**Floor-cleaning robot: product brief**

**Who and why**
- Households with hard floors and short-pile rugs who want daily dust and hair picked up unattended.
- It fills the entry-level place in our small-appliance range.

**Product**
- A battery-powered robot vacuum cleaner with a dust container. The base, remote and adapter exist already.

**Targets**
- 60,000 a year; factory cost at most EUR 45.
- Goes under furniture with 100 mm of headroom; drives into and turns in a 400 mm gap, soft parts aside.
- At most 2.3 kg empty.
- 800 Pa of suction.
- Holds at least 500 mL and 0.15 kg of dirt.
- At least 0.2 m/s; 1.1 hours on a charge at 27 W.
- Crosses 8 mm door sills.
- Sweeps along walls and into corners.
- Feels furniture across its front; stops at stairs and when lifted.
- Emptying the dirt and clearing hair from the main pick-up need no tools.

**Must fit**
- Base: two sprung contacts, 24.5 and 32.5 mm above the floor, up to 10 mm off the robot's centre line; 19 V.
- Adapter: 19 V, 1 A, 5.5 x 2.1 mm barrel plug.
- Base and remote signal in 38 kHz infrared, from any side.

**Surroundings**
- Indoors, up to 35 °C, damp summer air, fine dust, long hair.
- IEC 60335-2-2 for household vacuum cleaners, including access to moving parts.

**How we make things**
- We run our own appliance works with press, sheet-metal, moulding, winding, painting and assembly halls. Regular suppliers cover castings, sintered and machined parts, extrusions, textiles, glass, springs, rubber, motors, cells and circuit boards.

## Design

**What the brief comes down to**

Full of dirt, the robot may weigh about 2.15 kg, or 21 N. The hardest cases are a rug that drags, an 8 mm sill, hair round a shaft, and a stair edge met at full speed. Energy is 27 W x 1.1 h = 29.7 Wh.

**Design decisions**

1. **A round body that turns about its own middle.** The drive wheels stand on the cross centre line, 233 mm apart. The body is 339 mm wide. The nose is the farthest point, 174 mm from the centre, so it turns in a 348 mm circle. A square body of the same width would sweep about 480 mm and jam in the 400 mm gap.

2. **No scanning turret.** The top of the infrared receiver is at 88.5 mm, which leaves 11.5 mm under the furniture. A turret would use up that headroom and strain the EUR 45. The robot finds its way by touch and infrared instead. It will cover a room less evenly.

3. **The dust bin lifts out through a lid.** Dirt goes from the roller up a ramp into the bin; the air goes on through the filter, then through the fan and out of the rear louvres. A bin drawn out rearward would need the fan moved aside, but the wheel housings fill the sides from about 80 mm off centre. The battery sits ahead of the roller and balances the fan.

4. **Four lithium cells in series.** Four 3.2 Ah cells give 14.4 x 3.2 = 46.1 Wh, or 33.2 Wh with a fifth lost to wear and a tenth of the rest left in the pack. Counted the same way, four 2.2 Ah cells would give 22.8 Wh and three 3.2 Ah cells 24.9 Wh, both too little. Five need 21 V when full, more than the 19 V supply.

5. **Wheels that stay on the floor without lifting the body.**
   - Each gear case is a swinging arm, 57 mm from pivot to axle, and drops 18°, or about 18 mm.
   - Its spring pulls 2.2 + 0.35 x (58 - 37) = 9.6 N on a 33.5 mm lug. That is 9.6 x 33.5 / 57 = 5.6 N at the wheel, plus part of the arm's weight.
   - This must stay below the roughly 8 N that a wheel carries, or the body rides up and the roller leaves the floor.
   - The arm swings about the motor's axis, so the motor leads hardly flex. Its lug also works the light gate that reports a dropped wheel.

6. **Three gear stages of 4 to 1.**
   - The motor gives 2.5 mN m. Times 64, at about 70% efficiency, that is 0.112 N m, or 3.45 N at a 32.5 mm radius and 6.9 N for both wheels.
   - A rug that drags with a fifth of the weight takes 4.2 N, and the roller may add 2 N.
   - Two stages of 8 to 1 would need a last wheel of 96 teeth at module 0.8. That is 77 mm, larger than the 65 mm tyre.
   - With half the weight on one wheel, the outer axle bush carries 10.5 x 18.6 / 11 = 18 N over 6 x 6 mm, or 0.5 MPa.
   - Acetal and PA6 gears alternate, so that unlike plastics run together. The first pinion is brass.

7. **A fixed roller head.**
   - The 41 mm roller carries two bristle strips and two elastomer blades, which press 1.5 and 1 mm on the floor. A floating head would follow rugs better, but needs a flexible duct and a moving drive. The cost aim rules it out.
   - A belt and a gear pair reduce 7.5 to 1. At 70% efficiency, 8 mN m becomes about 0.04 N m at 1,270 rpm.
   - The belt has fixed centres of 25.8 mm and no tensioner. Its case and pulleys are therefore acetal, which hardly swells in damp air.
   - The guard hooks in at the back and clicks in at the front, so the roller comes out by hand.

8. **A 55 mm shrouded impeller.** At 15,000 rpm its rim runs at 43 m/s. Air density times speed squared is 1.2 x 43² = 2,200 Pa, so 800 Pa asks for 36% of that. The motor gives 7 mN m, or 11 W. The housing stands on three rubber grommets. A grille in the inlet leaves openings of 5 mm. With the bin out, a child's finger could reach the impeller through the 9 mm openings of a plain cross. The grille covers about a quarter of the inlet and a cross a seventh, so it costs some suction.

9. **Two side brushes.** A 31.7 to 1 gear set turns 1 mN m into about 0.025 N m, or 0.36 N at the bristle tips. The tufts sweep about 34 mm past the rim, measured diagonally.

10. **Touch, edges and the dock.**
    - The bumper moves 4 mm on slotted arms, and two sprung levers work light gates.
    - One cliff sensor looks down 31 mm ahead of the caster wheel, and one stands ahead of each drive wheel. Stopping takes an estimated 21 mm.
    - Two plated brass strips, 30 mm wide, face the base's contacts. A cone in the receiver's lens throws light from all round down on the sensor, save low light from behind.

**How the pieces are made at 60,000 a year**

- **Shells, most housings and bin:** injection-moulded ABS, mostly with walls of 1.5 to 2 mm and at least 0.6° of draft. The chassis needs one slide for the docking flat, the top shell one for the louvres. The shell and bumper are painted.
- **Lid and windows:** PC from polished moulds. Hinge parts and bin handle are glass-filled PA6.
- **Gears:** moulded, with gates kept off teeth and rubbing faces.
- **Roller core and blades:** extruded and cut, since their section is constant.
- **Metal:** hobbed brass pinions, turned axles, a headed caster stem, stamped strips and coiled springs.
- **Soft parts:** tyres and lip seals are moulded; scraper, flap and felt are die cut.
- **Bought:** motors, battery pack, belt, bushes, filter, bristles, sensors, switch, sockets, pins and screws.

**Cables**

Looms to the rear run over the right wheel housing, behind a fence and under two clips, away from the arm spring. Both housings carry their own wheel leads this way. Plugs are keyed. The display lead has a loop that lets the shell lift 130 mm before it is unplugged.

**Order of assembly**

1. Build the wheel arms, brush drives, roller unit, fan and caster on the bench.
2. Fit docking strips, switch, charging socket and cliff sensors in the chassis.
3. Lay in the arms, screw the hoods over them and hook on the springs.
4. Add side brush drives, roller unit, fan, caster, bumper and levers.
5. Screw down the main board and plug in the looms.
6. Put in the bin, and fit the finished top shell with eight screws from below.
7. From below, add roller, guard, battery, door and side brushes.

For service, the battery is behind two screws, and the filter is changed as one cartridge.

**Check against the brief**

| Target | Verdict |
|---|---|
| 100 mm headroom | Met: 88.5 mm |
| 400 mm gap | Met: 348 mm turning circle |
| 2.3 kg | Met: 2.0 kg |
| 800 Pa | To be tested |
| 500 mL, 0.15 kg | Missed if dirt lies level: of about 600 mL ahead of the filter, only 410 mL lies below the top of the inlet, which spans 38 to 54 mm above the floor. The inlet must rise or the bin grow, unless a test shows that the air packs dirt higher. The 0.15 kg is to be tested too |
| 0.2 m/s | Met: 75 rpm on a 65 mm tyre is 0.255 m/s |
| 1.1 h at 27 W | Met: 33.2 / 27 = 1.23 h, even with a worn pack that is not fully drained |
| 8 mm sill | To be tested: skids and caster wheel ask for at most 5.9 N, and the motors give 6.9 N; each drive wheel's own climb asks for 8 x 21.3 = 170 mN m, above the steady 112 but below the 500 peak, and for a grip of 0.87. It is to be tested too; if the tyres slip, they need a softer or deeper tread |
| Walls and corners | Missed in square corners: with the robot touching both walls, the trailing tips end about 4 mm from the side wall and 35 mm from the corner. Tufts long enough for it would get under the drive wheels. Question to the buyer: may the corner stay unswept? Pick-up along walls to be tested |
| Furniture, stairs, lifting | To be tested. A furniture edge 54 to 88 mm up meets the shell, and a foot lower than 35 mm the chassis, not the bumper, so the controller must sense the jam |
| No tools | Met for bin and roller |
| Base, adapter, remote | Plug met. The strips are at the right heights and reach 15 mm each way, against 10; whether the contacts reach 8 mm in under the bumper is to be checked on the base. Infrared missed from behind if it comes in flatter than 2°: the lid's frame, 87.8 mm up, hides the lens's window, 80.5 to 84.5 mm up. The window must rise; infrared range to be tested |
| 35 °C, damp, dust, hair | To be tested |
| IEC 60335-2-2 | To be tested |
| 60,000 a year | The processes suit it; mould cavities and machine hours are to be worked out |
| EUR 45 | Not costed, which must be done before release; served by the missing turret, the fixed head, brushed motors and snap fits |

**Trade-offs, and what they leave open**

- The flat underside is 10 mm or more up, and most lower parts are ramped or conical. The blunt ends of the side brushes' bristle sleeves hang to about 5 mm and may knock on a sill; if they do, they need bevelled ends. The 11 mm radius caster wheel alone would stop there: with 3 N on it, an 8 mm step asks for a push of 3 x 3.53 = 10.6 N, above the 6.9 N that the motors give in steady running. So two skids flank it, moulded on the chassis with 30° ramps and 4 mm above the floor. They lift the nose first, which asks for 3.2 N at a friction of 0.3, or 5.2 N with the roller's drag. The nose tips about the drive axle, and the wheel sits a little behind the ramps, so it then has 4.3 mm left to climb, for 3 x 1.3 = 3.9 N, or 5.9 N with the roller's drag. A run-up helps. The skids' sides are steep: a turn on the spot may jam them against a sill, and the robot must then back off. How they run on rugs is to be tested.
- No cliff sensor looks backward, so the robot should reverse only over floor it has just crossed. This stays open: the controller must enforce it, or a rear sensor be added.
- Hard reversing can lift the body off the arms' stops. A wheel counts as lifted only if it stays dropped with no current in its motor, so the controller must cut that current as soon as a wheel drops.
- The fan and roller driver chips may reach an estimated 140 °C in 45 °C inside air, and can shut off from 150 °C. That margin is too thin for an estimate: they need more cooling copper or a type with less resistance, unless measurements in a 35 °C room clear them.
- The side brushes need a screwdriver. The battery's keyed plug and coloured cores don't stop a miswired spare, which could start a fire. So the board's pack input has a transistor switch that closes only when the pack's own side is positive. It blocks a reversed pack even while charging, when the charger would hold a plain one closed.

**Open points**

- The buyer's answer on the square corners is still to come, and so are the tests and changes that the check and the trade-offs name.
- The switch at the pack input is to be tested with a reversed pack, with and without the adapter plugged in.
- The skids beside the caster wheel are to be tested on short-pile rugs.

design.py (build123d, millimetres) builds the pieces and their assembly, and ends with product, the parts list, where each made piece names the folder of its shop programs. Its other words: bodies: what moves as one, the first standing still; joins: how the copies of a body hold; joints: a tree, each at 0 in the pose drawn; stops: copies that meet at the end of a range; couples: gears, screws, belts and cables; followers: pushed along until they touch; rolls: how it runs on the floor; springs: their two ends; cables: drawn only; order: each copy with the way it comes from, and how far; show: about six seconds of the product at work; along: threaded on before the wire is fixed; bends: pressed aside as the other moves; limbs: a latch, tab or flap that bends as part of its piece; yearly: how many are made in a year; spec: the ratings, loads, sizes and flows of such a product; drives: what moves each axis; tools: tool points with their payload. Part 1 of 4:

FILE: design.py
import functools
import math

from build123d import *

# x is forward, y the robot's left. Pairs are listed left first.

SIDES = (1, -1)
CUT = Mode.SUBTRACT
WALL, DRAFT = 2, 0.6
BIG_BOSS, BIG_PILOT, BIG_CLEAR = 6, 2.4, 3.2  # for 2.9 thread-forming screws
SMALL_BOSS, SMALL_PILOT, SMALL_CLEAR = 4.6, 1.8, 2.4  # for 2.2 thread-forming screws
PIN_TIGHT, PIN_FREE, LEAD = -0.03, 0.15, 0.3  # moulded holes on steel pins; the chamfer on a pin and on its hole

# Top shell
SEAM_R, SEAM_Z, SIDE_LEAN = 166, 43, 3
CROWN_X, CROWN_Z, CROWN_ALONG, CROWN_ACROSS, CROWN_DROOP = 10, 86, 1200, 700, 6e9  # apex, radii, fall of the rear corners
SHOULDER = [(0, 60, 156, 0), (30, 59, 157, 0), (60, 57, 157, 0), (90, 55, 154, 0), (115, 52, 155, 0), (135, 53, 159, 0),
            (150, 61, 157, 1.5), (165, 68, 155, 2), (180, 71, 154, 2)]  # angle from the nose, lower crease's height, upper crease's radius and rise
SEAM = [(-200, 23), (-152, 23), (-146, 26), (-136, 38), (-127, SEAM_Z), (-5, SEAM_Z), (-4, 46.5), (13, 46.5)]  # x, z, from the apron forward
NOSE_TOP, NOSE_BOTTOM = 54, 36  # the bumper's opening between shell and chassis
LID = [(41, 0), (41.5, 22), (41.5, 40), (41, 52), (39, 59), (35.5, 66), (30, 72), (22, 76), (6, 80.5), (-20, 84), (-54, 86), (-85, 86),
       (-110, 83.5), (-124, 78.5), (-132, 67), (-130, 48), (-122, 22), (-115, 0)]
CREST = [(47, 0), (48, 22), (51, 42), (55, 55), (59, 65), (59, 73), (52, 78), (38, 82), (15, 86), (-18, 90), (-54, 92), (-88, 92),
         (-115, 90), (-132, 82), (-143, 67), (-151, 45), (-156, 22), (-158, 0)]
FOOT = [(66, 0), (67, 19), (72, 36), (83, 48), (103, 57), (119, 67), (106, 80), (80, 90), (48, 97), (0, 103), (-50, 104), (-90, 104),
        (-118, 105), (-140, 100), (-158, 76), (-170, 48), (-176, 22), (-177, 0)]
PANEL = [(142, 0), (140.5, 24), (136, 47), (126, 72), (106, 100), (82, 121), (48, 138), (18, 144), (-14, 144), (-50, 138), (-82, 127),
         (-101, 118), (-110, 111), (-112, 106), (-107, 102.5), (-93, 101), (-62, 101), (-22, 101), (10, 99), (50, 94), (80, 86), (102, 77),
         (112, 71), (114.5, 67.5), (111, 64.5), (102, 61), (89, 56.5), (78, 50), (69, 38), (64, 20), (63, 0)]
PANEL_T, PANEL_GAP, LID_T, LID_GAP, CREST_H = 1.5, 0.2, 1.8, 1.3, 2.4
WINDOW_EDGE = [(160, 84), (112, 67.5), (50, 67.5)]  # where the control window meets a side panel
LOUVRE_TOP, LOUVRE_PITCH, LOUVRE_H, LOUVRE_RISE, LOUVRES, LOUVRE_RIB = 63.5, 4.7, 2.2, 0.45, 15, 5
LOUVRE_LOW = [(0, 26.5), (56, 26.5), (70, 29), (96, 42.5), (110, 52)]  # y, z: lower bound of a bank
LOUVRE_HIGH = [(0, 68), (19, 67), (39, 64.5), (63, 59.5), (81, 55.5), (110, 50.5)]
KEY_X, KEY_PITCH, KEY_D, TOUCH_D = 84, 28.5, 14, 10
KEYS = [(KEY_X, k * KEY_PITCH) for k in (1, 0, -1)]
DIGIT_X, DIGIT_Y, DIGIT_H, DIGIT_W, STROKE = 111.5, 7.5, 17, 9, 1.8
GAUGE_X, GAUGE_Y, GAUGE_PITCH, GAUGE_H = 119, -29.5, 3.2, 7
DISPLAY_Z, DISPLAY_BOARD, BOARD_T = 71, (66, 128, 48), 1.6  # top face; x from, x to, half width
DISPLAY_SCREWS = [(x, s * y) for s in SIDES for x, y in ((72, 43), (115, 44))]
RECEIVER_X, RECEIVER_Z, RECEIVER_TOP, RECEIVER_D, COLLAR_D, RECEIVER_BORE = 152.5, 79, 88.5, 17, 20, 13
TOWERS = [(x, s * y) for s in SIDES for x, y in ((134, 33), (62, 120), (-8, 149), (-125, 80))]  # shell screws

# Lid hinge and latch
HINGE_X, HINGE_Z, HINGE_Y, KNUCKLE, LID_OPEN = 26, 82.1, 22, 4.2, 88
RIB_PITCH, RIB_T, RIB_LOW, HINGE_PIN, HINGE_PIN_Y = 5.8, 1.6, 77, 30, 0.1
HINGE_SEAT, HINGE_T, HINGE_STOP, HINGE_SCREWS = 71.5, 3.5, 69.5, [(x, s * y) for s in SIDES for x, y in ((17, 82), (52.5, 28))]
TROUGH = (25.4, 45, 34, 65)  # that the lid's front edge swings in: x from, x to, half width, floor
BLOCK_TOP, BLOCK_SCREWS = 74, [(17.5, s * 11.5) for s in SIDES]
COIL_WIRE, COIL_R, COIL_TURNS, COIL_PITCH, COIL_FREE = 0.9, 2.5, 12, 0.95, 125  # lid spring: 66 N mm shut, against 42 of the lid's weight
COIL_LEGS = [(9, 12.5), (13, 19)]  # length and slope of the leg under the lid and of the one on the hinge block
COIL_SWEEP, COIL_Z = 360 * COIL_TURNS + 180 - sum(slope for _, slope in COIL_LEGS), HINGE_Z + 1 - COIL_R + COIL_WIRE / 2
BUTTON_FRONT, BUTTON_EAR, BUTTON_BACK, BUTTON_TOP, BUTTON_SLOPE = -116.2, (-123, 21), -135, 81, 6.5
LATCH_X, LATCH_Z, LATCH_SEAT, LATCH_ROCK, LATCH_LEG, LATCH_SPRING_X = -121, 67, 63, 10, 10, -130
CATCH_TIP, CATCH_Z, CATCH_HALF, CATCH_LEAD, CATCH_RAKE = -117.4, 78.9, 4, 60, 22  # raked so, a pull on the lid draws the button shut
LATCH_SCREWS = [(-131, s * 25) for s in SIDES]
BUTTON_SPRING = dict(wire=0.5, outer=5, active_coils=9, free_length=18, fitted_length=13.5, ends="closed")  # 3 N at rest

# Chassis
FLOOR_Z, FLOOR_TOP, CHASSIS_R = 12, 14, 165
NOSE_RAMP = (-8, 161.5, 35)  # the cone that bevels the nose: centre x, radius at the floor, slope
KEEL = (-152, -38, 11, 10)  # rear skid: x from, x to, half width, underside
SKID = (3.5, 20.5, 23.5, 4, 30)  # one on each side of the caster: half length of its sole, y from, y to, underside, slope of its ramps
JACK_ANGLE, JACK_Z, JACK_W = -127.5, 38.5, 9
SWITCH_AT, SWITCH_Z = (-104, -92), 17.5  # sunk in the floor
DOCK_Z, DOCK_X, DOCK_HALF, DOCK_W, DOCK_T, DOCK_WALL = (24.5, 32.5), 165.6, 15, 3.5, 0.4, 3.2
BAY = (71, 110, 36, 51.5)  # battery bay: x from, x to, half width, roof
DOOR_SCREWS, DOOR_SEAT = [(96, s * 43) for s in SIDES], 12.6  # their heads are sunk, clear of sills
CLIFFS = [(158.3, 0, 6), (149, 73, 0), (149, -73, 0)]  # radius, angle, lift; the first looks down 31 ahead of the caster, and the robot stops in about 21
CLIFF_EAR, CLIFF_SEAT = (-3.2, 13.5), 22
MAIN_Z, MAIN_BOARD = 56.5, (69.5, 127, 72)  # underside; x from, x to, half width
PLUG_WINDOW = (77, 108, -30, 31)  # in the bay's roof, for the fingers, the battery's plug and its slack lead
MAIN_SCREWS = [(x, s * y) for s in SIDES for x, y in ((74, 40.3), (113, 63))]
WELL = (-85.8, 10, 75.3, 56)  # bin well: x from, x to, half width, top

# Bumper and its levers
BUMPER_X, BUMPER_R, BUMPER_Z, BUMPER_TOP, BUMPER_END, BUMPER_CORNER, BUMP = 4, 170, 35, 45, 19, 5, 4
BUMPER_STOPS = (-34.5, -8, 8, 34.5)  # angles of the webs behind its skirt
VISOR_R = 165.3
GUIDE = (130, 50)  # posts in the slotted arms
ARM_W = 12
SENSOR_R, SENSOR_SPAN, SENSOR_SCREWS, SENSOR_ANGLES = (146, 160), 81, (-62, -12, 12, 62), range(-75, 76, 25)
LEVER_AT, LEVER_Z, LEVER_T, LEVER_SPRING_Y, FLAG_Y, LEVER_SEAT = (122, 28), 42, 3, 46, 12, 103
LEVER_SPRING = dict(wire=0.4, outer=5, active_coils=12, free_length=22, fitted_length=17, ends="closed")

# Wheel modules
WHEEL_R, CASE_Y, ARM_DROP = 32.5, 105, 18
WHEEL_TRAIN = [(0.5, 12, 48), (0.6, 12, 48), (0.8, 12, 48)]  # module, pinion, wheel
SHIFT, TOOTH_PLAY, WHEEL_PLAY = 0.3, 0.06, 0.12  # the play comes off the teeth of pinions and of wheels
FIRST_X, SECOND_X, ARM_L = (sum(m * (a + b) / 2 for m, a, b in WHEEL_TRAIN[:k]) for k in (1, 2, 3))
CASE_R, CASE_DEPTH, SLEEVE_D, JOURNAL_D = (17, 23), 18.5, 28, 10
CASE_SCREWS = [(-13.4, 0), (40, 17.6), (40, -17.6)]
AXLE_D, AXLE_PLAY, AXLE_FLAT, AXLE_Z, AXLE_STEPS = 6, 0.04, 2.4, (-16.6, 16.8), (-10.3, 7.3)
LUG_W, LUG_EYE, HOOD_ROOF, HOOK_H = 12, 33.5, 57, 9.5
HOOD_BOX, HOOD_ARCH = (-75.5, 25.2, 82.2, 105.7), (-1.5, 30, 37, 104, 126.7)  # inside: x, x, y, y; centre x, z, radius, y, y
HOOD_SCREWS = [(-82.5, 95), (-24, 134), (18, 134)]
FENCE, CLIP_X, CLIP_W, CLIP_TIP = (-48, 10, 90.6, 92.2, 70), (-16, 6), 5, 99  # between the spring and the looms: x, x, y, y, top; two clips reach over them
DROP_GATE_X, DROP_SCREW_X = -57, -72  # the lug leaves the beam when the wheel has dropped 12 of its 18 degrees
RIM_D, HUB_FLANGE_Z, TYRE_Z, TREAD_LUGS = 56, 2, (3.2, 20), 20
FIRST_Z, SECOND_Z, AXLE_GEAR_Z = (-3, -6, -11), (-6.7, -10.2, -16.8), (-16.5, -11)  # faces of wheel and pinion
CLUSTER_WEB = 1.8
ARM_SPRING = dict(wire=0.7, outer=6.5, active_coils=36, free_length=37, fitted_length=58, ends="hooks")  # close-wound, with 2.2 N of initial tension
SPRING_X = 2.6 - ARM_L  # its rear loop, in the lug's eye
HOOK_X = SPRING_X + ARM_SPRING["fitted_length"] - 4.25  # back of the post in its front loop

# Caster
CASTER_X, CASTER_TRAIL, CASTER_R, CASTER_W, CASTER_WELL, CASTER_ROOF, CASTER_BOSS = 133, 6, 11, 13, 39, 29.5, 39
FORK_Z, STEM_D = 24, 4

# Side brushes
BRUSH_AT, BRUSH_HEADING, BRUSH_POSE, TUFT_Z, TUFT_D, BRUSH_ARM = (99, 97), -110, (26, -32), 9.3, 2.8, 9
TUFT_ROOT, TUFT_L, TUFT_RAKE = 9, 68, 12  # unbent, a tuft would end 6 below the floor and 3 beyond the bumper's side
TUFT_TIP, TUFT_TRAIL = (61, 31.5), 72  # as it trails on the floor
TUFT_ANGLES = (0, 180)
BRUSH_TRAIN = [(0.5, 12, 68), (0.6, 10, 56)]
BRUSH_MID = BRUSH_TRAIN[1][0] * sum(BRUSH_TRAIN[1][1:]) / 2
BRUSH_MOTOR = BRUSH_MID + BRUSH_TRAIN[0][0] * sum(BRUSH_TRAIN[0][1:]) / 2
BRUSH_SEAT, BRUSH_TOP, BRUSH_NECK, BRUSH_SQUARE, BRUSH_HUB_Z = 17, 29, 13, 5.6, (7.5, 12.8)
CLUSTER_Z, BRUSH_GEAR_Z, BRUSH_SHIFT, BRUSH_HUB_D = (28.2, 25.2, 19.2), (19.6, 24.1), 0.4, 18
BRUSH_SCREWS = [(BRUSH_MID / 2, s * 17.6) for s in SIDES]

# Roller
ROLLER_X, ROLLER_Z, CORE_R, CORE_HALF, DRIVE_SQUARE, ROLLER_TILT = 45, 19, 10, 66, 6, 7
BRISTLE_R, BLADE_R = 20.5, 20  # they press 1.5 and 1 on the floor
ROLLER_GEARS, ROLLER_SHIFT, PULLEYS, BELT_PITCH, BELT_SPAN = (0.7, 10, 30), 0.4, (16, 40), 2, 25.8  # 7.5 to 1; the belt has no take-up, so it is just slack when cold, and its case and pulleys are of a plastic that does not swell
COUNTER_ANGLE, ROLLER_POSE = 60, 45
COUNTER = tuple(c + ROLLER_GEARS[0] * sum(ROLLER_GEARS[1:]) / 2 * f(math.radians(COUNTER_ANGLE)) for c, f in ((ROLLER_X, math.cos), (ROLLER_Z, math.sin)))
ROLLER_MOTOR = (COUNTER[0], COUNTER[1] + BELT_SPAN)
TRAY_R, TRAY_Y, DRIVE_Y, DRIVE_DEPTH, DUCT_HALF, DUCT_TOP = 21.2, (-74.5, 76), 78, 18.5, 42, 61
MOUTH = (34, 38, 54)  # duct mouth: half width, sill, lintel
TRAY_SCREWS = [(17.5, 48), (17.5, -48), (59, -80)]
DRIVE_SCREWS, DRIVE_COVER_SCREWS = [(31, 39), (63, 37)], [(31.4, 27), (34.7, 52), (69.8, 45)]  # x, z
RAMP, RAMP_HALF = [(25, 10), (12.4, 37.5)], DUCT_HALF - 0.6  # x, z
GUARD_X, GUARD_LIP, GUARD_RAIL, GUARD_TILT = (17, 68.8), (21.4, 13.8), (63.9, 65.4, 67), 8  # lip: back, top; rail: foot, top, front of its rib
TONGUE_Y, TONGUE_W, TONGUE_L, HOOK_Z = 64, 12, 2.2, FLOOR_TOP + 0.15  # the guard hooks in at the back
CLICK_X, CLICK_Y, CLICK_TOP, CLICK_BARB, RUNNER_Z = (69, 86.5, 92), (74, 75.5), 16.4, 0.8, 8.5  # and clicks in at the front: root, barb, tip; 7 N frees it

# Bin and fan
BIN_BACK, BIN_FRONT, BIN_HALF, BIN_TOP, BIN_WALL, BIN_LEAN, BIN_PLAY = -83.7, 6, 73, 72, 1.7, 3, 0.25
HANDLE_X, HANDLE_Z, HANDLE_L, HANDLE_H = -38, 76, 38, 4.8
TAB_W, TAB_T, TAB_LOW, TAB_FLARE, BARB_W, BARB_Z, BARB_H = 18, 1.5, 57.3, 3.2, 9, 61.5, 0.7  # the cover's two catches
BIN_KEY = (-14, 77.9)  # a rib on the left only: turned round, the bin stands on the deck
FILTER_X, FILTER_T, FILTER_GAP, FILTER_RIB = -69.2, 10, 2.8, 65
GASKET_GAP, FAN_GAP, SEAL_BASE, SEAL_RUN, SEAL_W, SEAL_GIVE = 2, 1.8, 0.9, 3.2, 5.6, 0.5  # lip seals, bent back 0.5 with about 3 N each
FAN_X, FAN_Z, FAN_DEPTH, FAN_R, FAN_LOBE, FAN_EYE = -108, 45, 19, 30.5, 19.5, 24
IMPELLER_R, IMPELLER_Z, IMPELLER_PLATE, SHROUD_Z, SHROUD_SLOPE, BLADES = 27.5, 4.6, 1.5, 11, 20, 9
FAN_SCREWS = [(s * 44, t * 20.5) for s in SIDES for t in SIDES]
FAN_EARS, FAN_EAR_OUT = [(22, -8), (-22, -8), (36, -20)], 8

# Can motors: can, length, shaft, shaft length, boss, screw offset, thread
MOTORS = {"wheel": (24.4, 30.8, 2, 8, 6.4, 8.5, 2.5), "brush": (24.4, 18.4, 2, 8, 6, 8.5, 2),
          "roller": (27.7, 37.8, 2.3, 17, 10, 8, 2.5), "fan": (27.7, 37.8, 2.3, 12, 10, 8, 2.5)}

SHAFT_FLAT, PINION_SEAT = 0.8, 2.5  # of the 2 mm shafts: the flat from the axis, and its shoulder from the motor's face

# Keyed 2.0 mm sockets, with doubled pins for the pack's current: ways, x, y, turn
PACK_SOCKET = (5, 90, 29)  # this one lies under the main board, in full view from the open bay
MAIN_SOCKETS = {"jack": (2, 74, -54, 90), "bumper": (10, 122.5, 59.5, 90),
                **{f"{side} {name}": (n, x, s * y, 0) for side, s in (("left", 1), ("right", -1))
                   for name, n, x, y in (("wheel", 6, 80, 67.5), ("drop", 3, 94, 67.5), ("cliff", 3, 104, 67.5), ("brush", 2, 105, 60))}}
EDGE_SOCKETS = {"roller": (2, 76, 15, -1), "display": (8, 76, -1, -1), "fan": (2, 76, -19, -1), "switch": (4, 76, -29.5, -1),
                "dock": (2, 120.5, -24, 1), "nose cliff": (3, 120.5, 0, 1)}  # under the display they lie down, so that their leads leave level
DISPLAY_SOCKETS = {"main": (8, 72.5, -3, -1), "receiver": (3, 121.5, 26, 1)}  # these lie down, and face back (-1) or forward (1)
SENSOR_SOCKET = (10, 37.5)  # ways, angle
SOCKET_H = 7.5


def polar(r, angle, *z):
    return (r * math.cos(math.radians(angle)), r * math.sin(math.radians(angle)), *z)


def lean(angle):
    return math.tan(math.radians(angle))


def between(table, key):
    """The row of a table at key, on straight lines between its rows."""
    a, b = next(pair for pair in zip(table, table[1:]) if pair[1][0] >= key)
    return [u + (v - u) * (key - a[0]) / (b[0] - a[0]) for u, v in zip(a[1:], b[1:])]


def outline(points):
    return Face(Wire.make_polygon([Vector(*p) for p in points]))


def oblong(x0, x1, y0, y1, r=0):
    (x0, x1), (y0, y1) = sorted((x0, x1)), sorted((y0, y1))
    face = outline([(x0, y0), (x1, y0), (x1, y1), (x0, y1)])
    return face.fillet_2d(r, face.vertices()) if r else face


def hull(circles):
    """A band drawn round circles (x, y, r), given anticlockwise."""
    ways = [math.degrees(math.atan2(b[1] - a[1], b[0] - a[0]) - math.acos((a[2] - b[2]) / math.dist(a[:2], b[:2]))) for a, b in zip(circles, [*circles[1:], circles[0]])]
    on = lambda c, angle: Vector(*c[:2]) + Vector(*polar(c[2], angle))
    edges = []
    for k, c in enumerate(circles):
        start, sweep = ways[k - 1], (ways[k] - ways[k - 1]) % 360
        edges += [Edge.make_three_point_arc(on(c, start), on(c, start + sweep / 2), on(c, ways[k])), Edge.make_line(on(c, ways[k]), on(circles[(k + 1) % len(circles)], ways[k]))]
    return Face(Wire(edges))


def taper(face, root, tip, draft=DRAFT):
    """An outline at height root, narrowing by the draft to height tip."""
    way = face.normal_at() * abs(tip - root)
    solid = Solid.extrude_taper(face, way, draft) if draft else Solid.extrude(face, way)
    return Pos(0, 0, root) * (solid if way.Z * (tip - root) > 0 else solid.mirror(Plane.XY))


def pad(x0, x1, y0, y1, root, tip, r=0, draft=DRAFT):
    return taper(oblong(x0, x1, y0, y1, r), root, tip, draft)


def brick(x0, x1, y0, y1, z0, z1, r=0):
    return pad(x0, x1, y0, y1, z0, z1, r, 0)


def peg(d, root, tip, at=(0, 0), draft=DRAFT):
    """A round boss, or the pin for a hole: d at its root."""
    plane, high = Plane((*at, root), (1, 0, 0), (0, 0, tip - root)), abs(tip - root)
    return Solid.make_cone(d / 2, d / 2 - high * lean(draft), high, plane) if draft else Solid.make_cylinder(d / 2, high, plane)


def rod(d, z0, z1, at=(0, 0)):
    return peg(d, z0, z1, at, 0)


def boss(d, root, tip, at=(0, 0)):
    """A drafted boss that is d across at its tip."""
    return peg(d + 2 * abs(tip - root) * lean(DRAFT), root, tip, at)


def bore(d, land, *mouths, at=(0, 0)):
    """A moulded hole that is true over its land, and widens by the draft to its mouths."""
    return rod(d, *land, at).fuse(*[boss(d, z, min(land, key=lambda end: abs(end - z)), at) for z in mouths])


def lead_in(d, z, inward, at=(0, 0)):
    """The chamfer at the mouth of a hole that runs up (1) or down (-1) from z."""
    return peg(d + 2 * LEAD, z, z + inward * LEAD, at, 45)


def cross_lead_in(d, x, y, z):
    """The same on a hole that runs from y toward the middle."""
    return Solid.make_cone(d / 2 + LEAD + 0.1, d / 2 - 0.1, LEAD + 0.2, Plane((x, y + math.copysign(0.1, y), z), (1, 0, 0), (0, -y, 0)))


def across(face, y0, y1):
    """An outline in x and z, drawn out along y."""
    return Solid.extrude(Pos(0, y0, 0) * Rot(90, 0, 0) * face, (0, y1 - y0, 0))


def along(face, x0, x1):
    """An outline in y and z, drawn out along x."""
    return Solid.extrude(Plane.YZ.offset(x0).location * face, (x1 - x0, 0, 0))


def cross_rod(d, x, z, y0, y1):
    return Solid.make_cylinder(d / 2, abs(y1 - y0), Plane((x, min(y0, y1), z), (1, 0, 0), (0, 1, 0)))


def turned(points):
    """A profile in radius and height, turned about z."""
    return Solid.revolve(Rot(90, 0, 0) * outline(points), 360, Axis.Z)


def gear(module, teeth, shift, z0, z1, gap_first=False, addendum=0.9):
    """Involute spur teeth, 20 degrees; a tooth, or a gap, lies on +x."""
    pitch, press = module * teeth / 2, math.radians(20)
    base, root, tip = pitch * math.cos(press), pitch - (1.25 - shift) * module, pitch + (addendum + shift) * module
    involute = lambda r: math.tan(a := math.acos(base / r)) - a
    play = WHEEL_PLAY if teeth > 20 else TOOTH_PLAY
    half = lambda r: math.degrees((module * (math.pi / 2 + 2 * shift * math.tan(press)) - play) / (2 * pitch) + involute(pitch) - involute(max(r, base)))
    low, edges = max(base, root), []
    for k in range(teeth):
        on = lambda r, side, n=k: polar(r, (n + gap_first / 2) * 360 / teeth + side * half(r))
        for side in (-1, 1):
            edges.append(Edge.make_three_point_arc(on(low, side), on((low + tip) / 2, side), on(tip, side)))
            if low > root:
                edges.append(Edge.make_line(on(root, side), on(low, side)))
        edges += [Edge.make_line(on(tip, -1), on(tip, 1)), Edge.make_line(on(root, 1), on(root, -1, k + 1))]
    return taper(Face(Wire(edges)), z0, z1, 0)


def mirrored(half):
    return [*half, *[(p[0], -p[1], *p[2:]) for p in half[-2:0:-1]]]


def smooth(half, like=None):
    """A smooth closed line through points of the left half and their mirror images."""
    run = [0]
    for a, b in zip(like or half, (like or half)[1:]):
        run.append(run[-1] + math.dist(a[:2], b[:2]) ** 0.7)
    left = [Vector(*p) for p in half]
    ends = [Vector(0, left[1].Y / run[1], 0), Vector(0, -left[-2].Y / (run[-1] - run[-2]), 0)]
    right = [Vector(p.X, -p.Y, p.Z) for p in left[::-1]]
    return Wire([Edge.make_spline(left, ends, parameters=run, scale=False),
                 Edge.make_spline(right, ends[::-1], parameters=[run[-1] - r for r in run[::-1]], scale=False)])


def grown(half, by):
    ring, out = mirrored(half), []
    for a, p, b in zip([ring[-1], *ring], half, ring[1:]):
        way = ((Vector(*p) - Vector(*a)).normalized() + (Vector(*b) - Vector(*p)).normalized()).normalized()
        out.append((p[0] + by * way.Y, p[1] - by * way.X))
    return out


def column(half, by=0):
    return Solid.extrude(Face(smooth([(*p, 40) for p in grown(half, by)], half)), (0, 0, 60))


def crown(x, y):
    """Height of the black panels' surface."""
    u = x - CROWN_X
    return CROWN_Z - u * u / (2 * CROWN_ALONG) - y * y / (2 * CROWN_ACROSS) + u * y ** 4 / CROWN_DROOP


@functools.cache
def dome(rise):
    """All that lies under the crown, raised by rise."""
    steps = range(-180, 181, 45)
    top = Face.make_surface_from_array_of_points([[(x, y, crown(x, y) + rise) for x in steps] for y in steps], 1e-4, min_deg=4, max_deg=4)
    return Solid.extrude(top, (0, 0, -110))


def side_r(z):
    return SEAM_R - (z - SEAM_Z) * lean(SIDE_LEAN)


@functools.cache
def flank(inset):
    """Side wall and rounded shoulder, lofted through rings."""
    rings = [[] for _ in range(5)]
    for angle in range(0, 181, 15):
        low, r, rise = between(SHOULDER, angle)
        foot, top = Vector(side_r(low), low), Vector(r, crown(*polar(r, angle)) + rise)
        way = (top - foot).normalized()
        out = Vector(way.Y, -way.X)
        mid = (foot + top) / 2 + out * ((top - foot).length * 0.1 - inset)
        end = top + way * 3.7 - out * (1.5 + inset)
        for ring, (x, z) in zip(rings, [(side_r(15) - inset, 15 - inset), (foot.X - inset, foot.Y - inset / 5), (mid.X, mid.Y), (end.X, end.Y), (end.X - 30, 100 + inset)]):
            ring.append(polar(x, angle, z))
    wires = [smooth(ring, rings[0]) for ring in rings]
    skins = Shell.make_loft(wires[:2], True), Shell.make_loft(wires[1:4]), Shell.make_loft(wires[3:], True)
    return Solid(Shell([Face(wires[0]), *[f for skin in skins for f in skin.faces()], Face(wires[4])])).fix()


def horned_frame():
    """The raised frame round the lid: it climbs from its foot to a crest and falls to the lid."""
    lid = grown(LID, -2)
    rings = [[(*p, 45) for p in FOOT], [(*p, crown(*p) - (0.3 if p[0] > -100 else 1)) for p in FOOT],
             [(*p, crown(*p) + CREST_H) for p in CREST], [(*p, crown(*p) + 0.9) for p in lid], [(*p, 95) for p in lid]]
    return Solid.make_loft([smooth(ring, CREST) for ring in rings], True)


def under_seam(nose):
    return across(outline([*SEAM, (14, nose), (200, nose), (200, 0), (-200, 0)]), -200, 200)


def louvres():
    """The slots of both banks, as outlines in y and z."""
    slots = []
    for k in range(LOUVRES):
        z = lambda y: LOUVRE_TOP - k * LOUVRE_PITCH + LOUVRE_RISE * y
        span = [y for y in (LOUVRE_RIB / 2 + n for n in range(107)) if between(LOUVRE_LOW, y)[0] <= z(y) <= between(LOUVRE_HIGH, y)[0]]
        a, b, h = span[0], span[-1], LOUVRE_H / 2
        slots += [outline([(s * a, z(a) - h), (s * b, z(b) - h), (s * b, z(b) + h), (s * a, z(a) + h)]) for s in SIDES]
    return slots


def tower_top(at):
    return round(crown(*at)) - 14


def segments():
    """Lit bars of the two digits and the battery gauge: x, y, length along x, length along y."""
    upright, level = DIGIT_H / 2 - STROKE - 0.2, DIGIT_W - STROKE - 2
    digit = [(k * DIGIT_H / 2, 0, STROKE, level) for k in (1, 0, -1)] + [(k * DIGIT_H / 4, s * DIGIT_W / 2, upright, STROKE) for k in SIDES for s in SIDES]
    return [(DIGIT_X + x, s * DIGIT_Y + y, a, b) for s in SIDES for x, y, a, b in digit] + [(GAUGE_X, GAUGE_Y + k * GAUGE_PITCH, GAUGE_H, STROKE) for k in (1, 0, -1)]


def segment_wells():
    return [pad(x - a / 2, x + a / 2, y - b / 2, y + b / 2, crown(x, y), DISPLAY_Z, 0.4) for x, y, a, b in segments()]


def guide_outline(play):
    return brick(DIGIT_X - 12 - play, DIGIT_X + 13.5 + play, GAUGE_Y - 7 - play, DIGIT_Y + 8.5 + play, 60, 95, 2)


def button_outline(front, back):
    """The lens behind the lid, grown by front and back."""
    ear = [(BUTTON_EAR[0] + (front - back) / 2, s * (BUTTON_EAR[1] + (front + back) / 2)) for s in SIDES]
    return Face(Wire([Edge.make_three_point_arc(ear[0], (BUTTON_BACK - back, 0), ear[1]), Edge.make_three_point_arc(ear[1], (BUTTON_FRONT + front, 0), ear[0])]))


def bin_front(z):
    return BIN_FRONT + (z - FLOOR_TOP) * lean(BIN_LEAN)


def bin_section(z, inset=0):
    rise = z - FLOOR_TOP
    return oblong(BIN_BACK - rise * lean(DRAFT) + inset, bin_front(z) - inset, -(half := BIN_HALF + rise * lean(1) - inset), half, max(4 - inset, 1))


def bin_body(z0, z1, inset=0):
    return Solid.make_loft([Pos(0, 0, z) * bin_section(z, inset).outer_wire() for z in (z0, z1)], True)


# Where the groups stand
ARM = [Plane((-ARM_L, s * CASE_Y, WHEEL_R), (1, 0, 0), (0, s, 0)).location for s in SIDES]  # z points outboard
BRUSH = [Location((BRUSH_AT[0], s * BRUSH_AT[1], 0), s * BRUSH_HEADING) for s in SIDES]
SWEEP = [place * Rot(0, 0, teeth * 360 / BRUSH_TRAIN[1][2]) for place, teeth in zip(BRUSH, BRUSH_POSE)]
CLIFF = [Rot(0, 0, angle) * Pos(r, 0, lift) for r, angle, lift in CLIFFS]
FAN = Plane((FAN_X, 0, FAN_Z), (0, 1, 0), (1, 0, 0)).location  # z points at the bin
DRIVE = Plane((0, DRIVE_Y, 0), (-1, 0, 0), (0, 1, 0)).location  # roller drive: x is rearward, y up, z outboard
ROLLER = Plane((ROLLER_X, 0, ROLLER_Z), (-1, 0, 0), (0, 1, 0)).location * Rot(0, 0, ROLLER_POSE)
JACK = Rot(0, 0, JACK_ANGLE)
FLIP = Rot(180, 0, 0)


def on_drive(at):
    return (-at[0], at[1])


def spot(place, x=0, y=0, z=0):
    """A point of a placed group, in the robot's frame."""
    return [round(v, 3) for v in (place * Pos(x, y, z)).position]


# ---------------------------------------------------------------- top shell
def make_top_shell():
    floor, under = dome(-PANEL_T), dome(-PANEL_T - WALL)
    with BuildPart() as shell:
        add((dome(0) + horned_frame()) & flank(0))
        add([column(PANEL, PANEL_GAP) - floor, column(LID, LID_GAP) - floor], mode=CUT)  # recesses for the panels and the lid
        add((flank(WALL) & dome(-1.9)).cut(column(PANEL, WALL) - under, column(LID, LID_GAP + WALL) - under), mode=CUT)
        add(under_seam(NOSE_TOP), mode=CUT)
        add([along(slot, -175, -115) for slot in louvres()], mode=CUT)
        add(pad(-3.5, 3.5, SEAM_R - 1, SEAM_R + 0.05, SEAM[-1][1], SEAM[-1][1] + 1.6))  # land for the gate
        bosses = [boss(BIG_BOSS, crown(*at) - 1, tower_top(at), at) for at in TOWERS]
        bosses += [boss(SMALL_BOSS, crown(*at) - 1, z, at) for places, z in ((DISPLAY_SCREWS, DISPLAY_Z), (HINGE_SCREWS, HINGE_SEAT), (LATCH_SCREWS, LATCH_SEAT)) for at in places]
        add([b & dome(-1.7) for b in bosses])
        add(peg(COLLAR_D, 70, RECEIVER_Z, (RECEIVER_X, 0), 1))  # seat of the receiver
        add([peg(COLLAR_D - 3.6, 69, RECEIVER_Z - WALL, (RECEIVER_X, 0), 1),
             Pos(BUTTON_BACK + 2, 0, 136.6) * Rot(90, 0, 0) * Solid.make_sphere(60)], mode=CUT)  # finger dish
        add([rod(RECEIVER_BORE, 70, 85, (RECEIVER_X, 0)),
             brick(WELL[0] - 1, HINGE_X, -WELL[2] - 1, WELL[2] + 1, 60, 95, 5),  # the bin's way out, with notches for its tabs and its key
             brick(HANDLE_X - TAB_W / 2 - 3, HANDLE_X + TAB_W / 2 + 3, -WELL[2] - 5, WELL[2] + 5, 60, 95, 2), brick(BIN_KEY[0] - 4, BIN_KEY[0] + 4, 0, BIN_KEY[1] + 2, 60, 95, 2),
             hinge_slot(), taper(button_outline(0.6, 2.3), 60, 95, 0), brick(BUTTON_FRONT - 2, BUTTON_FRONT + 6, -8, 8, 60, 95),
             guide_outline(0.5), *[rod(KEY_D - 1, 60, 95, at) for at in KEYS],
             *[peg(BIG_PILOT, tower_top(at), crown(*at) - 3.7, at) for at in TOWERS],
             *[peg(SMALL_PILOT, z, crown(*at) - 3, at) for places, z in ((DISPLAY_SCREWS, DISPLAY_Z), (HINGE_SCREWS, HINGE_SEAT), (LATCH_SCREWS, LATCH_SEAT)) for at in places]], mode=CUT)
    return shell.part


def hinge_slot():
    """Room for the lid's front edge to dip into."""
    return (brick(HINGE_X - 6.5, 60, -80, 80, 60, 95) & column(LID, LID_GAP + 0.7)) & dome(-PANEL_T + 0.2)


@functools.cache
def panel_blank():
    return (column(PANEL) & dome(0)) - dome(-PANEL_T)


def window_field(by):
    return taper(outline([(x, s * (y + by)) for s in SIDES for x, y in WINDOW_EDGE[::s]]), 30, 110, 0)


def make_left_panel():
    with BuildPart() as panel:
        add(panel_blank())
        add([window_field(PANEL_GAP), brick(-200, 200, -200, 0, 30, 110)], mode=CUT)
    return panel.part


def make_right_panel():
    with BuildPart() as panel:
        add(mirror(make_left_panel(), Plane.XZ, mode=Mode.PRIVATE))
    return panel.part


def make_control_window():
    """Smoked, and unbroken: the digits show through it when they are lit."""
    with BuildPart() as window:
        add(panel_blank())
        add(window_field(0), mode=Mode.INTERSECT)
        add([(rod(KEY_D, 60, 95, at) - rod(KEY_D - 2, 60, 95, at)) - dome(-0.3) for at in KEYS], mode=CUT)  # rings that the finger finds the touch keys by
    return window.part


def make_digit_guide():
    """An opaque white reflector, with a well of its own from each lamp up to the control window."""
    low, rim = DISPLAY_Z + 0.7, STROKE / 2 + 1.2
    fields = [*[(DIGIT_X, s * DIGIT_Y, DIGIT_H / 2 + rim, DIGIT_W / 2 + rim) for s in SIDES], (GAUGE_X, GAUGE_Y, GAUGE_H / 2 + 1.2, GAUGE_PITCH + rim)]
    eye_x, eye_y = DIGIT_H / 4 - rim, DIGIT_W / 2 - rim
    with BuildPart() as guide:
        add(guide_outline(0) & dome(-PANEL_T))
        add(dome(-2 * PANEL_T), mode=CUT)
        add([pad(x - a, x + a, y - b, y + b, crown(x, y), low, 1.5) & dome(-1.6 * PANEL_T) for x, y, a, b in fields])
        add([pad(x - eye_x, x + eye_x, y - eye_y, y + eye_y, low, crown(x, y) - 2 * PANEL_T - 0.3, 0.5)
             for x in (DIGIT_X - DIGIT_H / 4, DIGIT_X + DIGIT_H / 4) for y in (DIGIT_Y, -DIGIT_Y)], mode=CUT)  # the eyes of the digits are cored
        add(segment_wells(), mode=CUT)
    return guide.part


def lid_slots(down):
    """The hinge eyes are slots: the middle ribs' open downward and the outer ribs' forward, so that together they shut the pin in."""
    r = 1 + PIN_FREE / 2
    way = (HINGE_X, HINGE_Z - 8, r + 0.1) if down else (HINGE_X + 20, HINGE_Z, r + 0.1)
    places = [s * (HINGE_Y + k * RIB_PITCH) for s in SIDES for k in ((0,) if down else SIDES)]
    return [across(hull([(HINGE_X, HINGE_Z, r), way]), y - 1.5, y + 1.5) for y in places]


def coil_legs():
    """The lid spring's legs, about the middle of its coil: where each leaves the coil, and its tip."""
    legs = []
    for s, (length, slope) in zip(SIDES, COIL_LEGS):
        run, rise = polar(1, slope)
        root = Vector(COIL_R * rise, s * COIL_PITCH * COIL_SWEEP / 720, s * COIL_R * run)
        legs.append((root, root + Vector(-run, 0, s * rise) * length))
    return legs


def leg_seat(k, root, tip):
    """Two pips that a leg's tip lies between."""
    x, y, _ = coil_legs()[k][1] + Vector(HINGE_X, 0, 0)
    return [pad(x - 0.8, x + 2.5, y + s * 0.8, y + s * 1.9, root, tip) for s in SIDES]


def catch_face(x):
    return CATCH_Z - (x - CATCH_TIP) * lean(CATCH_RAKE)


def make_lid():
    rib = outline([(-30, 86), (HINGE_X - 5, RIB_LOW), (HINGE_X + 3.4, RIB_LOW), (HINGE_X + 3.5, HINGE_Z + 1.3), (HINGE_X + 12, 86), (HINGE_X + 12, 88), (-30, 88)])
    lead = CATCH_Z - 0.4 - 2.2 * lean(CATCH_LEAD)
    hook = outline([(-113.2, 80.2), (-115.4, 80.2), (-115.4, catch_face(-115.4)), (CATCH_TIP, CATCH_Z), (CATCH_TIP, CATCH_Z - 0.4), (CATCH_TIP + 2.2, lead), (-113.5, lead)])
    with BuildPart() as lid:
        add((column(LID) & dome(LID_T)) - dome(0))
        add([(rod(3, 60, 95, (-100, s * 60)) & dome(0.5)) - dome(-PANEL_T) for s in SIDES])  # rests on the deck
        for y in [s * (HINGE_Y + k * RIB_PITCH) for s in SIDES for k in (-1, 0, 1)]:  # hinge ribs
            add(across(rib, -40, 40) & pad(-40, 45, y - RIB_T / 2, y + RIB_T / 2, 87, RIB_LOW - 1) & dome(0.5))
        add(lid_slots(True) + lid_slots(False), mode=CUT)
        add(leg_seat(0, CROWN_Z + 0.5, CROWN_Z - 1.4))
        add(across(hook, -10, 10) & pad(-120, -110, -CATCH_HALF, CATCH_HALF, 81, lead - 1))  # catch with its lead-in
    return lid.part


def trough():
    x0, x1, half, floor = TROUGH
    return pad(x0, x1, -half - 1, half + 1, HINGE_SEAT - HINGE_T, floor)


def make_hinge_bracket():
    """A beam with a trough. The lid drops in with its hinge block, and two posts then shut the pins in."""
    low, (x0, x1, half, floor), (_, span) = HINGE_SEAT - HINGE_T, TROUGH, HINGE_SCREWS[0]
    with BuildPart() as bracket:
        add([pad(13, x0, -span - 4, span + 4, low, HINGE_SEAT, 2), pad(x0 - HINGE_T, x0, 4 - span, span - 4, low, floor - 3),
             pad(x0 - HINGE_T, x1 + HINGE_T, -half, half, low, floor - 3), pad(x1, x1 + HINGE_T, -half, half, low, HINGE_SEAT),
             *[pad(x1 + 1, x + 4.5, y - 4.5, y + 4.5, low, HINGE_SEAT, 1) for x, y in HINGE_SCREWS[1::2]]])
        add(trough(), mode=CUT)
        add([pad(x0 - 3, HINGE_X + 1.6, s * (HINGE_PIN_Y + HINGE_PIN + 0.2), s * (half - 0.3), floor - 1, HINGE_Z + 1.2) for s in SIDES])
        add([rod(SMALL_CLEAR, low, HINGE_SEAT, at) for at in HINGE_SCREWS + BLOCK_SCREWS], mode=CUT)
    return bracket.part


BLOCK_HEEL = [(TROUGH[0] + 0.1, HINGE_SEAT), (TROUGH[0] + 0.2, TROUGH[3])]  # x, z: its back, in the trough


def make_hinge_block():
    """Pinned to the lid on the bench; the feet of its four knuckles stop the front edge of the open lid."""
    floor, half = TROUGH[3], HINGE_Y + (RIB_PITCH + KNUCKLE) / 2
    opened = dome(0).rotate(Axis((HINGE_X, 0, HINGE_Z), (0, 1, 0)), LID_OPEN)
    knuckle = outline([(HINGE_X - 10, HINGE_SEAT), *BLOCK_HEEL, (HINGE_X + 6, floor), (HINGE_X + 6, HINGE_STOP), (HINGE_X + 2.75, HINGE_STOP),
                       (HINGE_X + 2.6, HINGE_Z + 0.9), (HINGE_X + 1.2, HINGE_Z + 2.5), (HINGE_X - 1.3, HINGE_Z + 2.5)])
    with BuildPart() as block:
        add([pad(13, BLOCK_HEEL[0][0], -half - 1, half + 1, HINGE_SEAT, BLOCK_TOP, 1), *[boss(SMALL_BOSS, BLOCK_TOP, HINGE_SEAT + 8, at) for at in BLOCK_SCREWS], *leg_seat(1, BLOCK_TOP, BLOCK_TOP + 2.2)])
        for y in [s * (HINGE_Y + k * RIB_PITCH / 2) for s in SIDES for k in SIDES]:
            add(across(knuckle, -40, 40) & pad(10, 40, y - KNUCKLE / 2, y + KNUCKLE / 2, floor - 1, 90) & opened)
        add([cross_rod(2.1, HINGE_X, HINGE_Z, -40, 40), *[cross_lead_in(2.1, HINGE_X, s * (half - 0.2), HINGE_Z) for s in SIDES],
             *[peg(SMALL_PILOT, HINGE_SEAT, HINGE_SEAT + 6.8, at) for at in BLOCK_SCREWS]], mode=CUT)
    return block.part


def make_lid_spring():
    """A torsion spring on the hinge pins; its coils are drawn as a tube."""
    half, r = (COIL_PITCH * COIL_SWEEP / 360 + COIL_WIRE) / 2 + 0.02, COIL_WIRE / 2
    with BuildPart() as spring:
        add(cross_rod(2 * (COIL_R + r) + 0.04, 0, 0, -half, half) - cross_rod(2 * (COIL_R - r) - 0.04, 0, 0, -half, half))
        add([Solid.make_cylinder(r, (tip - root).length, Plane(root, z_dir=tip - root)) for root, tip in coil_legs()])
    return spring.part


def button_under(x):
    return BUTTON_TOP - LID_T + (x - BUTTON_FRONT) * lean(BUTTON_SLOPE)


def make_button():
    """A rocker: pressed at the back, its front edge draws off the lid's catch."""
    slab = [(x, button_under(x) + t) for x, t in ((-140, 0), (-110, 0), (-110, LID_T), (-140, LID_T))]
    heel = LATCH_X - (LATCH_Z - LATCH_SEAT) * lean(LATCH_ROCK / 2)
    with BuildPart() as button:
        add(taper(button_outline(0, 0), 70, 90, 0) & brick(-140, -110, -20, 20, 70, 90) & across(outline(slab), -30, 30))
        for s in SIDES:  # legs, whose soles are both stops
            add(pad(LATCH_X - 4, LATCH_X + 3, s * LATCH_LEG - 1.1, s * LATCH_LEG + 1.1, button_under(LATCH_X) + 0.8, LATCH_SEAT))
        add(across(outline([(heel, LATCH_SEAT), (heel - 6, LATCH_SEAT + 6 * lean(LATCH_ROCK)), (heel - 6, LATCH_SEAT - 1), (heel, LATCH_SEAT - 1)]), -20, 20), mode=CUT)
        lip = [(CATCH_TIP, CATCH_Z + 0.5), *[(x, catch_face(x) + 0.15) for x in (CATCH_TIP - 0.1, BUTTON_FRONT)], (BUTTON_FRONT, CATCH_Z + 0.5)]
        add(across(outline(lip), -CATCH_HALF, CATCH_HALF) & taper(button_outline(0, 0), 70, 90, 0))  # hooks behind the lid's catch
        seat = LATCH_SEAT + BUTTON_SPRING["fitted_length"]
        add([rod(5.4, seat, seat + 1.8, (LATCH_SPRING_X, 0)), peg(3.4, seat, seat - 2, (LATCH_SPRING_X, 0), 5)])
        add(cross_rod(2 + PIN_FREE, LATCH_X, LATCH_Z, -20, 20), mode=CUT)
    return button.part


def make_latch_bracket():
    low = LATCH_SEAT - WALL
    with BuildPart() as bracket:
        add([brick(-135, -116, -15, 15, low, LATCH_SEAT, 2), brick(-135, -127, -29, 29, low, LATCH_SEAT, 2)])
        add([pad(LATCH_X - 3, LATCH_X + 3, s * (LATCH_LEG + 1.3), s * 14, LATCH_SEAT, LATCH_Z + 3) for s in SIDES])
        add(peg(3.8, LATCH_SEAT, LATCH_SEAT + 2.5, (LATCH_SPRING_X, 0), 5))
        add([cross_rod(2 + PIN_TIGHT, LATCH_X, LATCH_Z, -20, 20), *[cross_lead_in(2, LATCH_X, s * 14, LATCH_Z) for s in SIDES],  # the pin is pressed in flush
             *[rod(SMALL_CLEAR, low, LATCH_SEAT, at) for at in LATCH_SCREWS]], mode=CUT)
    return bracket.part


def make_receiver_lens():
    """The cone in its roof throws light from all round down on the receiver."""
    top, r, spigot = RECEIVER_TOP - RECEIVER_Z - 1.5, RECEIVER_D / 2 - 0.4, RECEIVER_BORE / 2 - 0.05
    with BuildPart() as lens:
        add(turned([(4.8, -2), (spigot, -2), (spigot, 0), (COLLAR_D / 2, 0), (COLLAR_D / 2 - 0.05, 1), (COLLAR_D / 2 - 0.5, 1.5), (r, 1.5), (r - 0.1, top - 2.5), (r - 1, top - 2.5),
                    (r - 1, top), (4, top), (0, top - 3), (0, top - 5), (4.65, top - 1.6)]))
    return lens.part


def make_receiver_cap():
    r = RECEIVER_D / 2
    with BuildPart() as cap:
        add(turned([(0, 0), (r - 0.1, 0), (r, -4), (r - 1.35, -4), (r - 1.35, -1.5), (0, -1.5)]))
        fillet(cap.edges().filter_by(GeomType.CIRCLE).sort_by(Axis.Z)[-1], 0.6)
    return cap.part


# ---------------------------------------------------------------- chassis
def well_walls(s):
    """Outside and inside of one wheel well, up to the arm's pivot."""
    x0, x1, y0, y1 = HOOD_BOX
    cx, _, r, y2, y3 = HOOD_ARCH
    outside = [pad(x0 - 2.2, x1 + 2.2, s * (y0 - 2.2), s * (y1 + 2.2), FLOOR_TOP, WHEEL_R), pad(cx - r - 2.2, cx + r + 2.2, s * (y2 - 2.2), s * (y3 + 2.2), FLOOR_TOP, WHEEL_R)]
    inside = [pad(x0, x1, s * y0, s * y1, WHEEL_R, FLOOR_Z), pad(cx - r, cx + r, s * y2, s * y3, WHEEL_R, FLOOR_Z)]
    return outside, inside + saddles(s)


def saddles(s):
    return [cross_rod(JOURNAL_D + 0.3, -ARM_L, WHEEL_R, s * 79, s * 90), cross_rod(SLEEVE_D + 0.3, -ARM_L, WHEEL_R, s * 100, s * 112)]


def hollow_posts():
    """Posts that are cored from below: place, top, diameter."""
    return [*[(at, MAIN_Z, 6.4) for at in MAIN_SCREWS], *[((GUIDE[0], s * GUIDE[1]), BUMPER_TOP - WALL - 0.2, 9) for s in SIDES],
            *[((LEVER_AT[0], s * LEVER_AT[1]), LEVER_Z - 0.1, 8.5) for s in SIDES]]


def fan_posts():
    return [((FAN_X - FAN_EAR_OUT, y), FAN_Z + z) for y, z in FAN_EARS]


def dock_slots():
    return [brick(DOCK_X - DOCK_WALL - 0.5, 175, s * (DOCK_HALF - DOCK_T - 0.6), s * (DOCK_HALF + 0.3), z - DOCK_W / 2 - 0.15, z + DOCK_W / 2 + 0.15) for z in DOCK_Z for s in SIDES]


def jack_notch():
    return JACK * pad(CHASSIS_R - 5, CHASSIS_R + 5, -JACK_W / 2 - 0.2, JACK_W / 2 + 0.2, SEAM_Z + 1, JACK_Z - JACK_W / 2)

def tub(inset, top):
    """The chassis as a solid: a drafted drum with a rounded foot and a bevelled nose."""
    r, (cx, foot, slope) = CHASSIS_R - inset, NOSE_RAMP
    cone = lambda z: foot + (z - FLOOR_Z) / lean(slope) - inset / math.sin(math.radians(slope))
    with BuildPart(mode=Mode.PRIVATE) as drum:
        with BuildSketch(Plane.XZ):
            Polygon((0, FLOOR_Z + inset), (r - 0.1, FLOOR_Z + inset), (r + (top - 17) * lean(1.4), top), (0, top), align=None)
        revolve(axis=Axis.Z)
        fillet(drum.faces().sort_by(Axis.Z)[0].edges(), 5.6 - inset)
        add(Pos(cx, 0) * turned([(0, 0), (cone(0), 0), (cone(top + 1), top + 1), (0, top + 1)]), mode=Mode.INTERSECT)
    return drum.part


DOCK_FLAT = DOCK_Z[0] - 3.5, NOSE_BOTTOM - 1


def make_chassis():
    r, top = CHASSIS_R, SEAM[-1][1] + 1
    with BuildPart() as chassis:
        add(tub(0, top))
        add(tub(WALL, top), mode=CUT)
        add(under_seam(NOSE_BOTTOM), mode=Mode.INTERSECT)
        add(brick(r - 1.2, DOCK_X, -DOCK_HALF - 3, DOCK_HALF + 3, *DOCK_FLAT))  # flat for the docking strips
        x0, x1, half, low = KEEL
        add(pad(x0, x1, -half, half, FLOOR_Z, low, 9, 30))
        add(pad(x0 + 1, x1 - 1, 1 - half, half - 1, FLOOR_TOP, low + WALL, 8, 30), mode=CUT)
        half, near, far, low, slope = SKID  # they lift the nose before the caster wheel meets a sill, forward and in reverse
        run = half + (FLOOR_Z + 1 - low) / lean(slope)
        runner = outline([(CASTER_X - run, FLOOR_Z + 1), (CASTER_X - half, low), (CASTER_X + half, low), (CASTER_X + run, FLOOR_Z + 1)])
        add([across(runner, -30, 30) & pad(CASTER_X - run - 1, CASTER_X + run + 1, s * near, s * far, FLOOR_TOP, low - 1) for s in SIDES])

        x0, x1, half, high = WELL  # bin well
        walls = [pad(x0 - 2.4, x1 + 2.4, s * half, s * (half + 2.4), FLOOR_TOP, high) for s in SIDES]
        walls += [pad(a, a + 2.4, s * y, s * (half + 1.5), FLOOR_TOP, high) for s in SIDES for a, y in ((x0 - 2.4, 54), (x1, 53))]
        ribs = [pad(x - 0.8, x + 0.8, s * (half - 4), s * (half + 1), FLOOR_TOP, high - 2) for s in SIDES for x in (x0 + 14, x1 - 16)]
        ribs += [pad(a - 1, a + 5, s * 63, s * 64.6, FLOOR_TOP, high - 2) for s in SIDES for a in (x0, x1 - 4)]
        funnel = Solid.make_loft([Pos(0, 0, z) * bin_section(z, -by).outer_wire() for z, by in ((high - 9, 0), (high - 1, 2.4))], True)
        walls += [rib.cut(bin_body(FLOOR_Z, BIN_TOP, -BIN_PLAY), funnel) for rib in ribs]  # their sloping tops lead the bin home
        x0, x1, half, roof = BAY
        walls += [pad(x0 - 1.8, x1 + 1.8, -half - 1.8, half + 1.8, FLOOR_TOP, roof + WALL, 3), peg(CASTER_WELL + 3.8, FLOOR_TOP, CASTER_ROOF + WALL, (CASTER_X, 0)),
                  boss(8, CASTER_ROOF + WALL, CASTER_BOSS, (CASTER_X, 0)), pad(x1, x1 + 5, -9.5, 9.5, FLOOR_TOP, CASTER_ROOF + WALL)]
        holes = [pad(x0, x1, -half, half, FLOOR_Z, roof, 1.2), peg(CASTER_WELL, FLOOR_Z, CASTER_ROOF, (CASTER_X, 0)),
                 rod(STEM_D + PIN_FREE, CASTER_ROOF, CASTER_BOSS, (CASTER_X, 0)), brick(*PLUG_WINDOW, roof, roof + WALL, 2)]
        slot = [(1.3, FLOOR_TOP), (1.8, WELL[3] - 9), (5.5, WELL[3])]
        holes.append(across(outline([(BIN_KEY[0] + s * x, z) for s in SIDES for x, z in slot[::s]]), WELL[2] - 1, WELL[2] + 3))  # for the bin's key
        for angle in BUMPER_STOPS:  # at the end of its travel the bumper bears on these too
            web = Rot(0, 0, angle) * pad(144, BUMPER_R - WALL + 0.15, -1.3, 1.3, FLOOR_TOP, BUMPER_TOP - 4.2)
            walls += [web & tub(WALL / 2, top), web & rod(2 * BUMPER_R, NOSE_BOTTOM, top)]
        x, y = SWITCH_AT
        walls.append(pad(x - 14, x + 14, y - 11, y + 11, FLOOR_TOP, SWITCH_Z + WALL, 4))
        holes += [pad(x - 12, x + 12, y - 9, y + 9, FLOOR_Z, SWITCH_Z, 2), brick(x - 9.6, x + 9.6, y - 6.5, y + 6.5, SWITCH_Z, SWITCH_Z + WALL)]
        for s in SIDES:
            outside, inside = well_walls(s)
            walls, holes = walls + outside, holes + inside
            walls += [boss(BIG_BOSS, FLOOR_TOP, WHEEL_R, (x, s * y)) for x, y in HOOD_SCREWS]
            holes += [peg(BIG_PILOT, WHEEL_R, FLOOR_TOP + 1, (x, s * y)) for x, y in HOOD_SCREWS]
            y, seat = s * LEVER_SPRING_Y, LEVER_Z + LEVER_T / 2  # cradle of the lever's spring
            walls += [pad(LEVER_SEAT - 2, LEVER_SEAT + 0.3, s * half, y + s * 4.4, FLOOR_TOP, seat + 4), pad(LEVER_SEAT - 1, LEVER_SEAT + 4, y - 0.9, y + 0.9, FLOOR_TOP, seat - 2.6),
                      *[pad(LEVER_SEAT - 2, LEVER_SEAT + 4, y + k * 2.4, y + k * 4.4, FLOOR_TOP, seat + 4) for k in SIDES]]
            walls.append(pad(LEVER_SEAT + 3, GUIDE[0], y + s * 2.55, y + s * 4.25, FLOOR_TOP, LEVER_Z - 6))  # web that takes a knock on the bumper's post
        for place in BRUSH:
            walls += [place * boss(d, FLOOR_TOP, BRUSH_SEAT, at) for d, at in ((BRUSH_HUB_D + 6.6, (0, 0)), (4, (BRUSH_MOTOR, 0)), *[(5.4, at) for at in BRUSH_SCREWS])]
            holes += [place * rod(BRUSH_NECK + 0.3, FLOOR_Z, BRUSH_SEAT), place * peg(BRUSH_HUB_D + 3, FLOOR_Z, BRUSH_SEAT - WALL),
                      *[place * rod(SMALL_CLEAR, FLOOR_Z, BRUSH_SEAT, at) for at in BRUSH_SCREWS]]
        for at in TOWERS:
            high = tower_top(at)
            walls.append(boss(9.6, FLOOR_TOP, high + 1.5, at))
            holes += [boss(6.4, FLOOR_Z, high - WALL, at), rod(BIG_CLEAR, high - WALL, high, at), peg(BIG_BOSS + 0.7, high + 1.5, high, at, 8)]
        for at, high, d in hollow_posts():
            spigot = {6.4: 0, 9: WALL + 0.4, 8.5: LEVER_T + 0.3}[d]
            walls += [boss(d, FLOOR_TOP, high, at), *([boss(BIG_BOSS - 0.1, high, high + spigot, at)] if spigot else [])]
            holes += [peg(BIG_PILOT, high + spigot, high + spigot - 10, at), boss(d - 3.2, FLOOR_Z, high + spigot - 11.5, at)]
        for at, z in fan_posts():
            walls += [boss(5.6, FLOOR_TOP, z - 2.25, at), boss(3.9, z - 2.25, z + 2, at)]
            holes.append(peg(SMALL_PILOT, z + 2, max(z - 14, FLOOR_TOP), at))
        for at in DOOR_SCREWS:
            cup = DOOR_SEAT + WALL
            walls += [boss(12.4, FLOOR_TOP, cup + 1.9, at), boss(BIG_BOSS, cup, cup + 10.5, at)]
            holes += [peg(9, FLOOR_Z, cup, at), peg(BIG_PILOT, cup, cup + 9, at)]
        for place, (*_, lift) in zip(CLIFF, CLIFFS):
            foot = FLOOR_Z + 1 - lift
            walls += [place * wall & tub(WALL / 2, top) for wall in (pad(-5.3, 5.3, -9.8, 9.8, foot, CLIFF_SEAT - 0.5), boss(SMALL_BOSS, foot, CLIFF_SEAT, CLIFF_EAR))]
            holes += [place * pad(-3.8, 3.8, -8.3, 8.3, CLIFF_SEAT - 0.5, FLOOR_TOP), place * pad(-2.6, 2.6, -6.6, 6.6, FLOOR_Z - lift, FLOOR_TOP, 1),
                      place * peg(SMALL_PILOT, CLIFF_SEAT, FLOOR_TOP, CLIFF_EAR)]
        add(walls)
        add(holes, mode=CUT)

        through = FLOOR_Z, FLOOR_TOP  # openings in the floor: roller, ramp, idle block, roller drive
        add([brick(GUARD_LIP[0] - 0.2, GUARD_RAIL[2] + 0.2, TRAY_Y[0] + 1.5, GUARD_HALF + 0.5, *through), brick(ROLLER_X - TRAY_R, ROLLER_X + TRAY_R, TRAY_Y[0], DRIVE_Y, *through),
             brick(11.3, 30, -DUCT_HALF, DUCT_HALF, *through), brick(ROLLER_X - 7, ROLLER_X + 7, -82, -70, *through), brick(31, 67.2, DRIVE_Y - 1, 100, *through),
             *[rod(BIG_CLEAR, *through, at) for at in TRAY_SCREWS], *dock_slots(),
             jack_notch()], mode=CUT)
        (root, barb, tip), (inner, outer) = CLICK_X, CLICK_Y
        for s in SIDES:  # for the guard's tongue, its catch, and the finger that frees it
            add([brick(GUARD_X[0] - 0.2, 25, s * (TONGUE_Y - TONGUE_W / 2 - 0.2), s * (TONGUE_Y + TONGUE_W / 2 + 0.2), *through),
                 brick(root - 0.3, tip + 0.8, s * (inner - 1.5), s * (outer + 0.05), *through), brick(barb - 13.5, barb - 1, s * inner, s * (outer + 12), *through, 1.5)], mode=CUT)
    return chassis.part
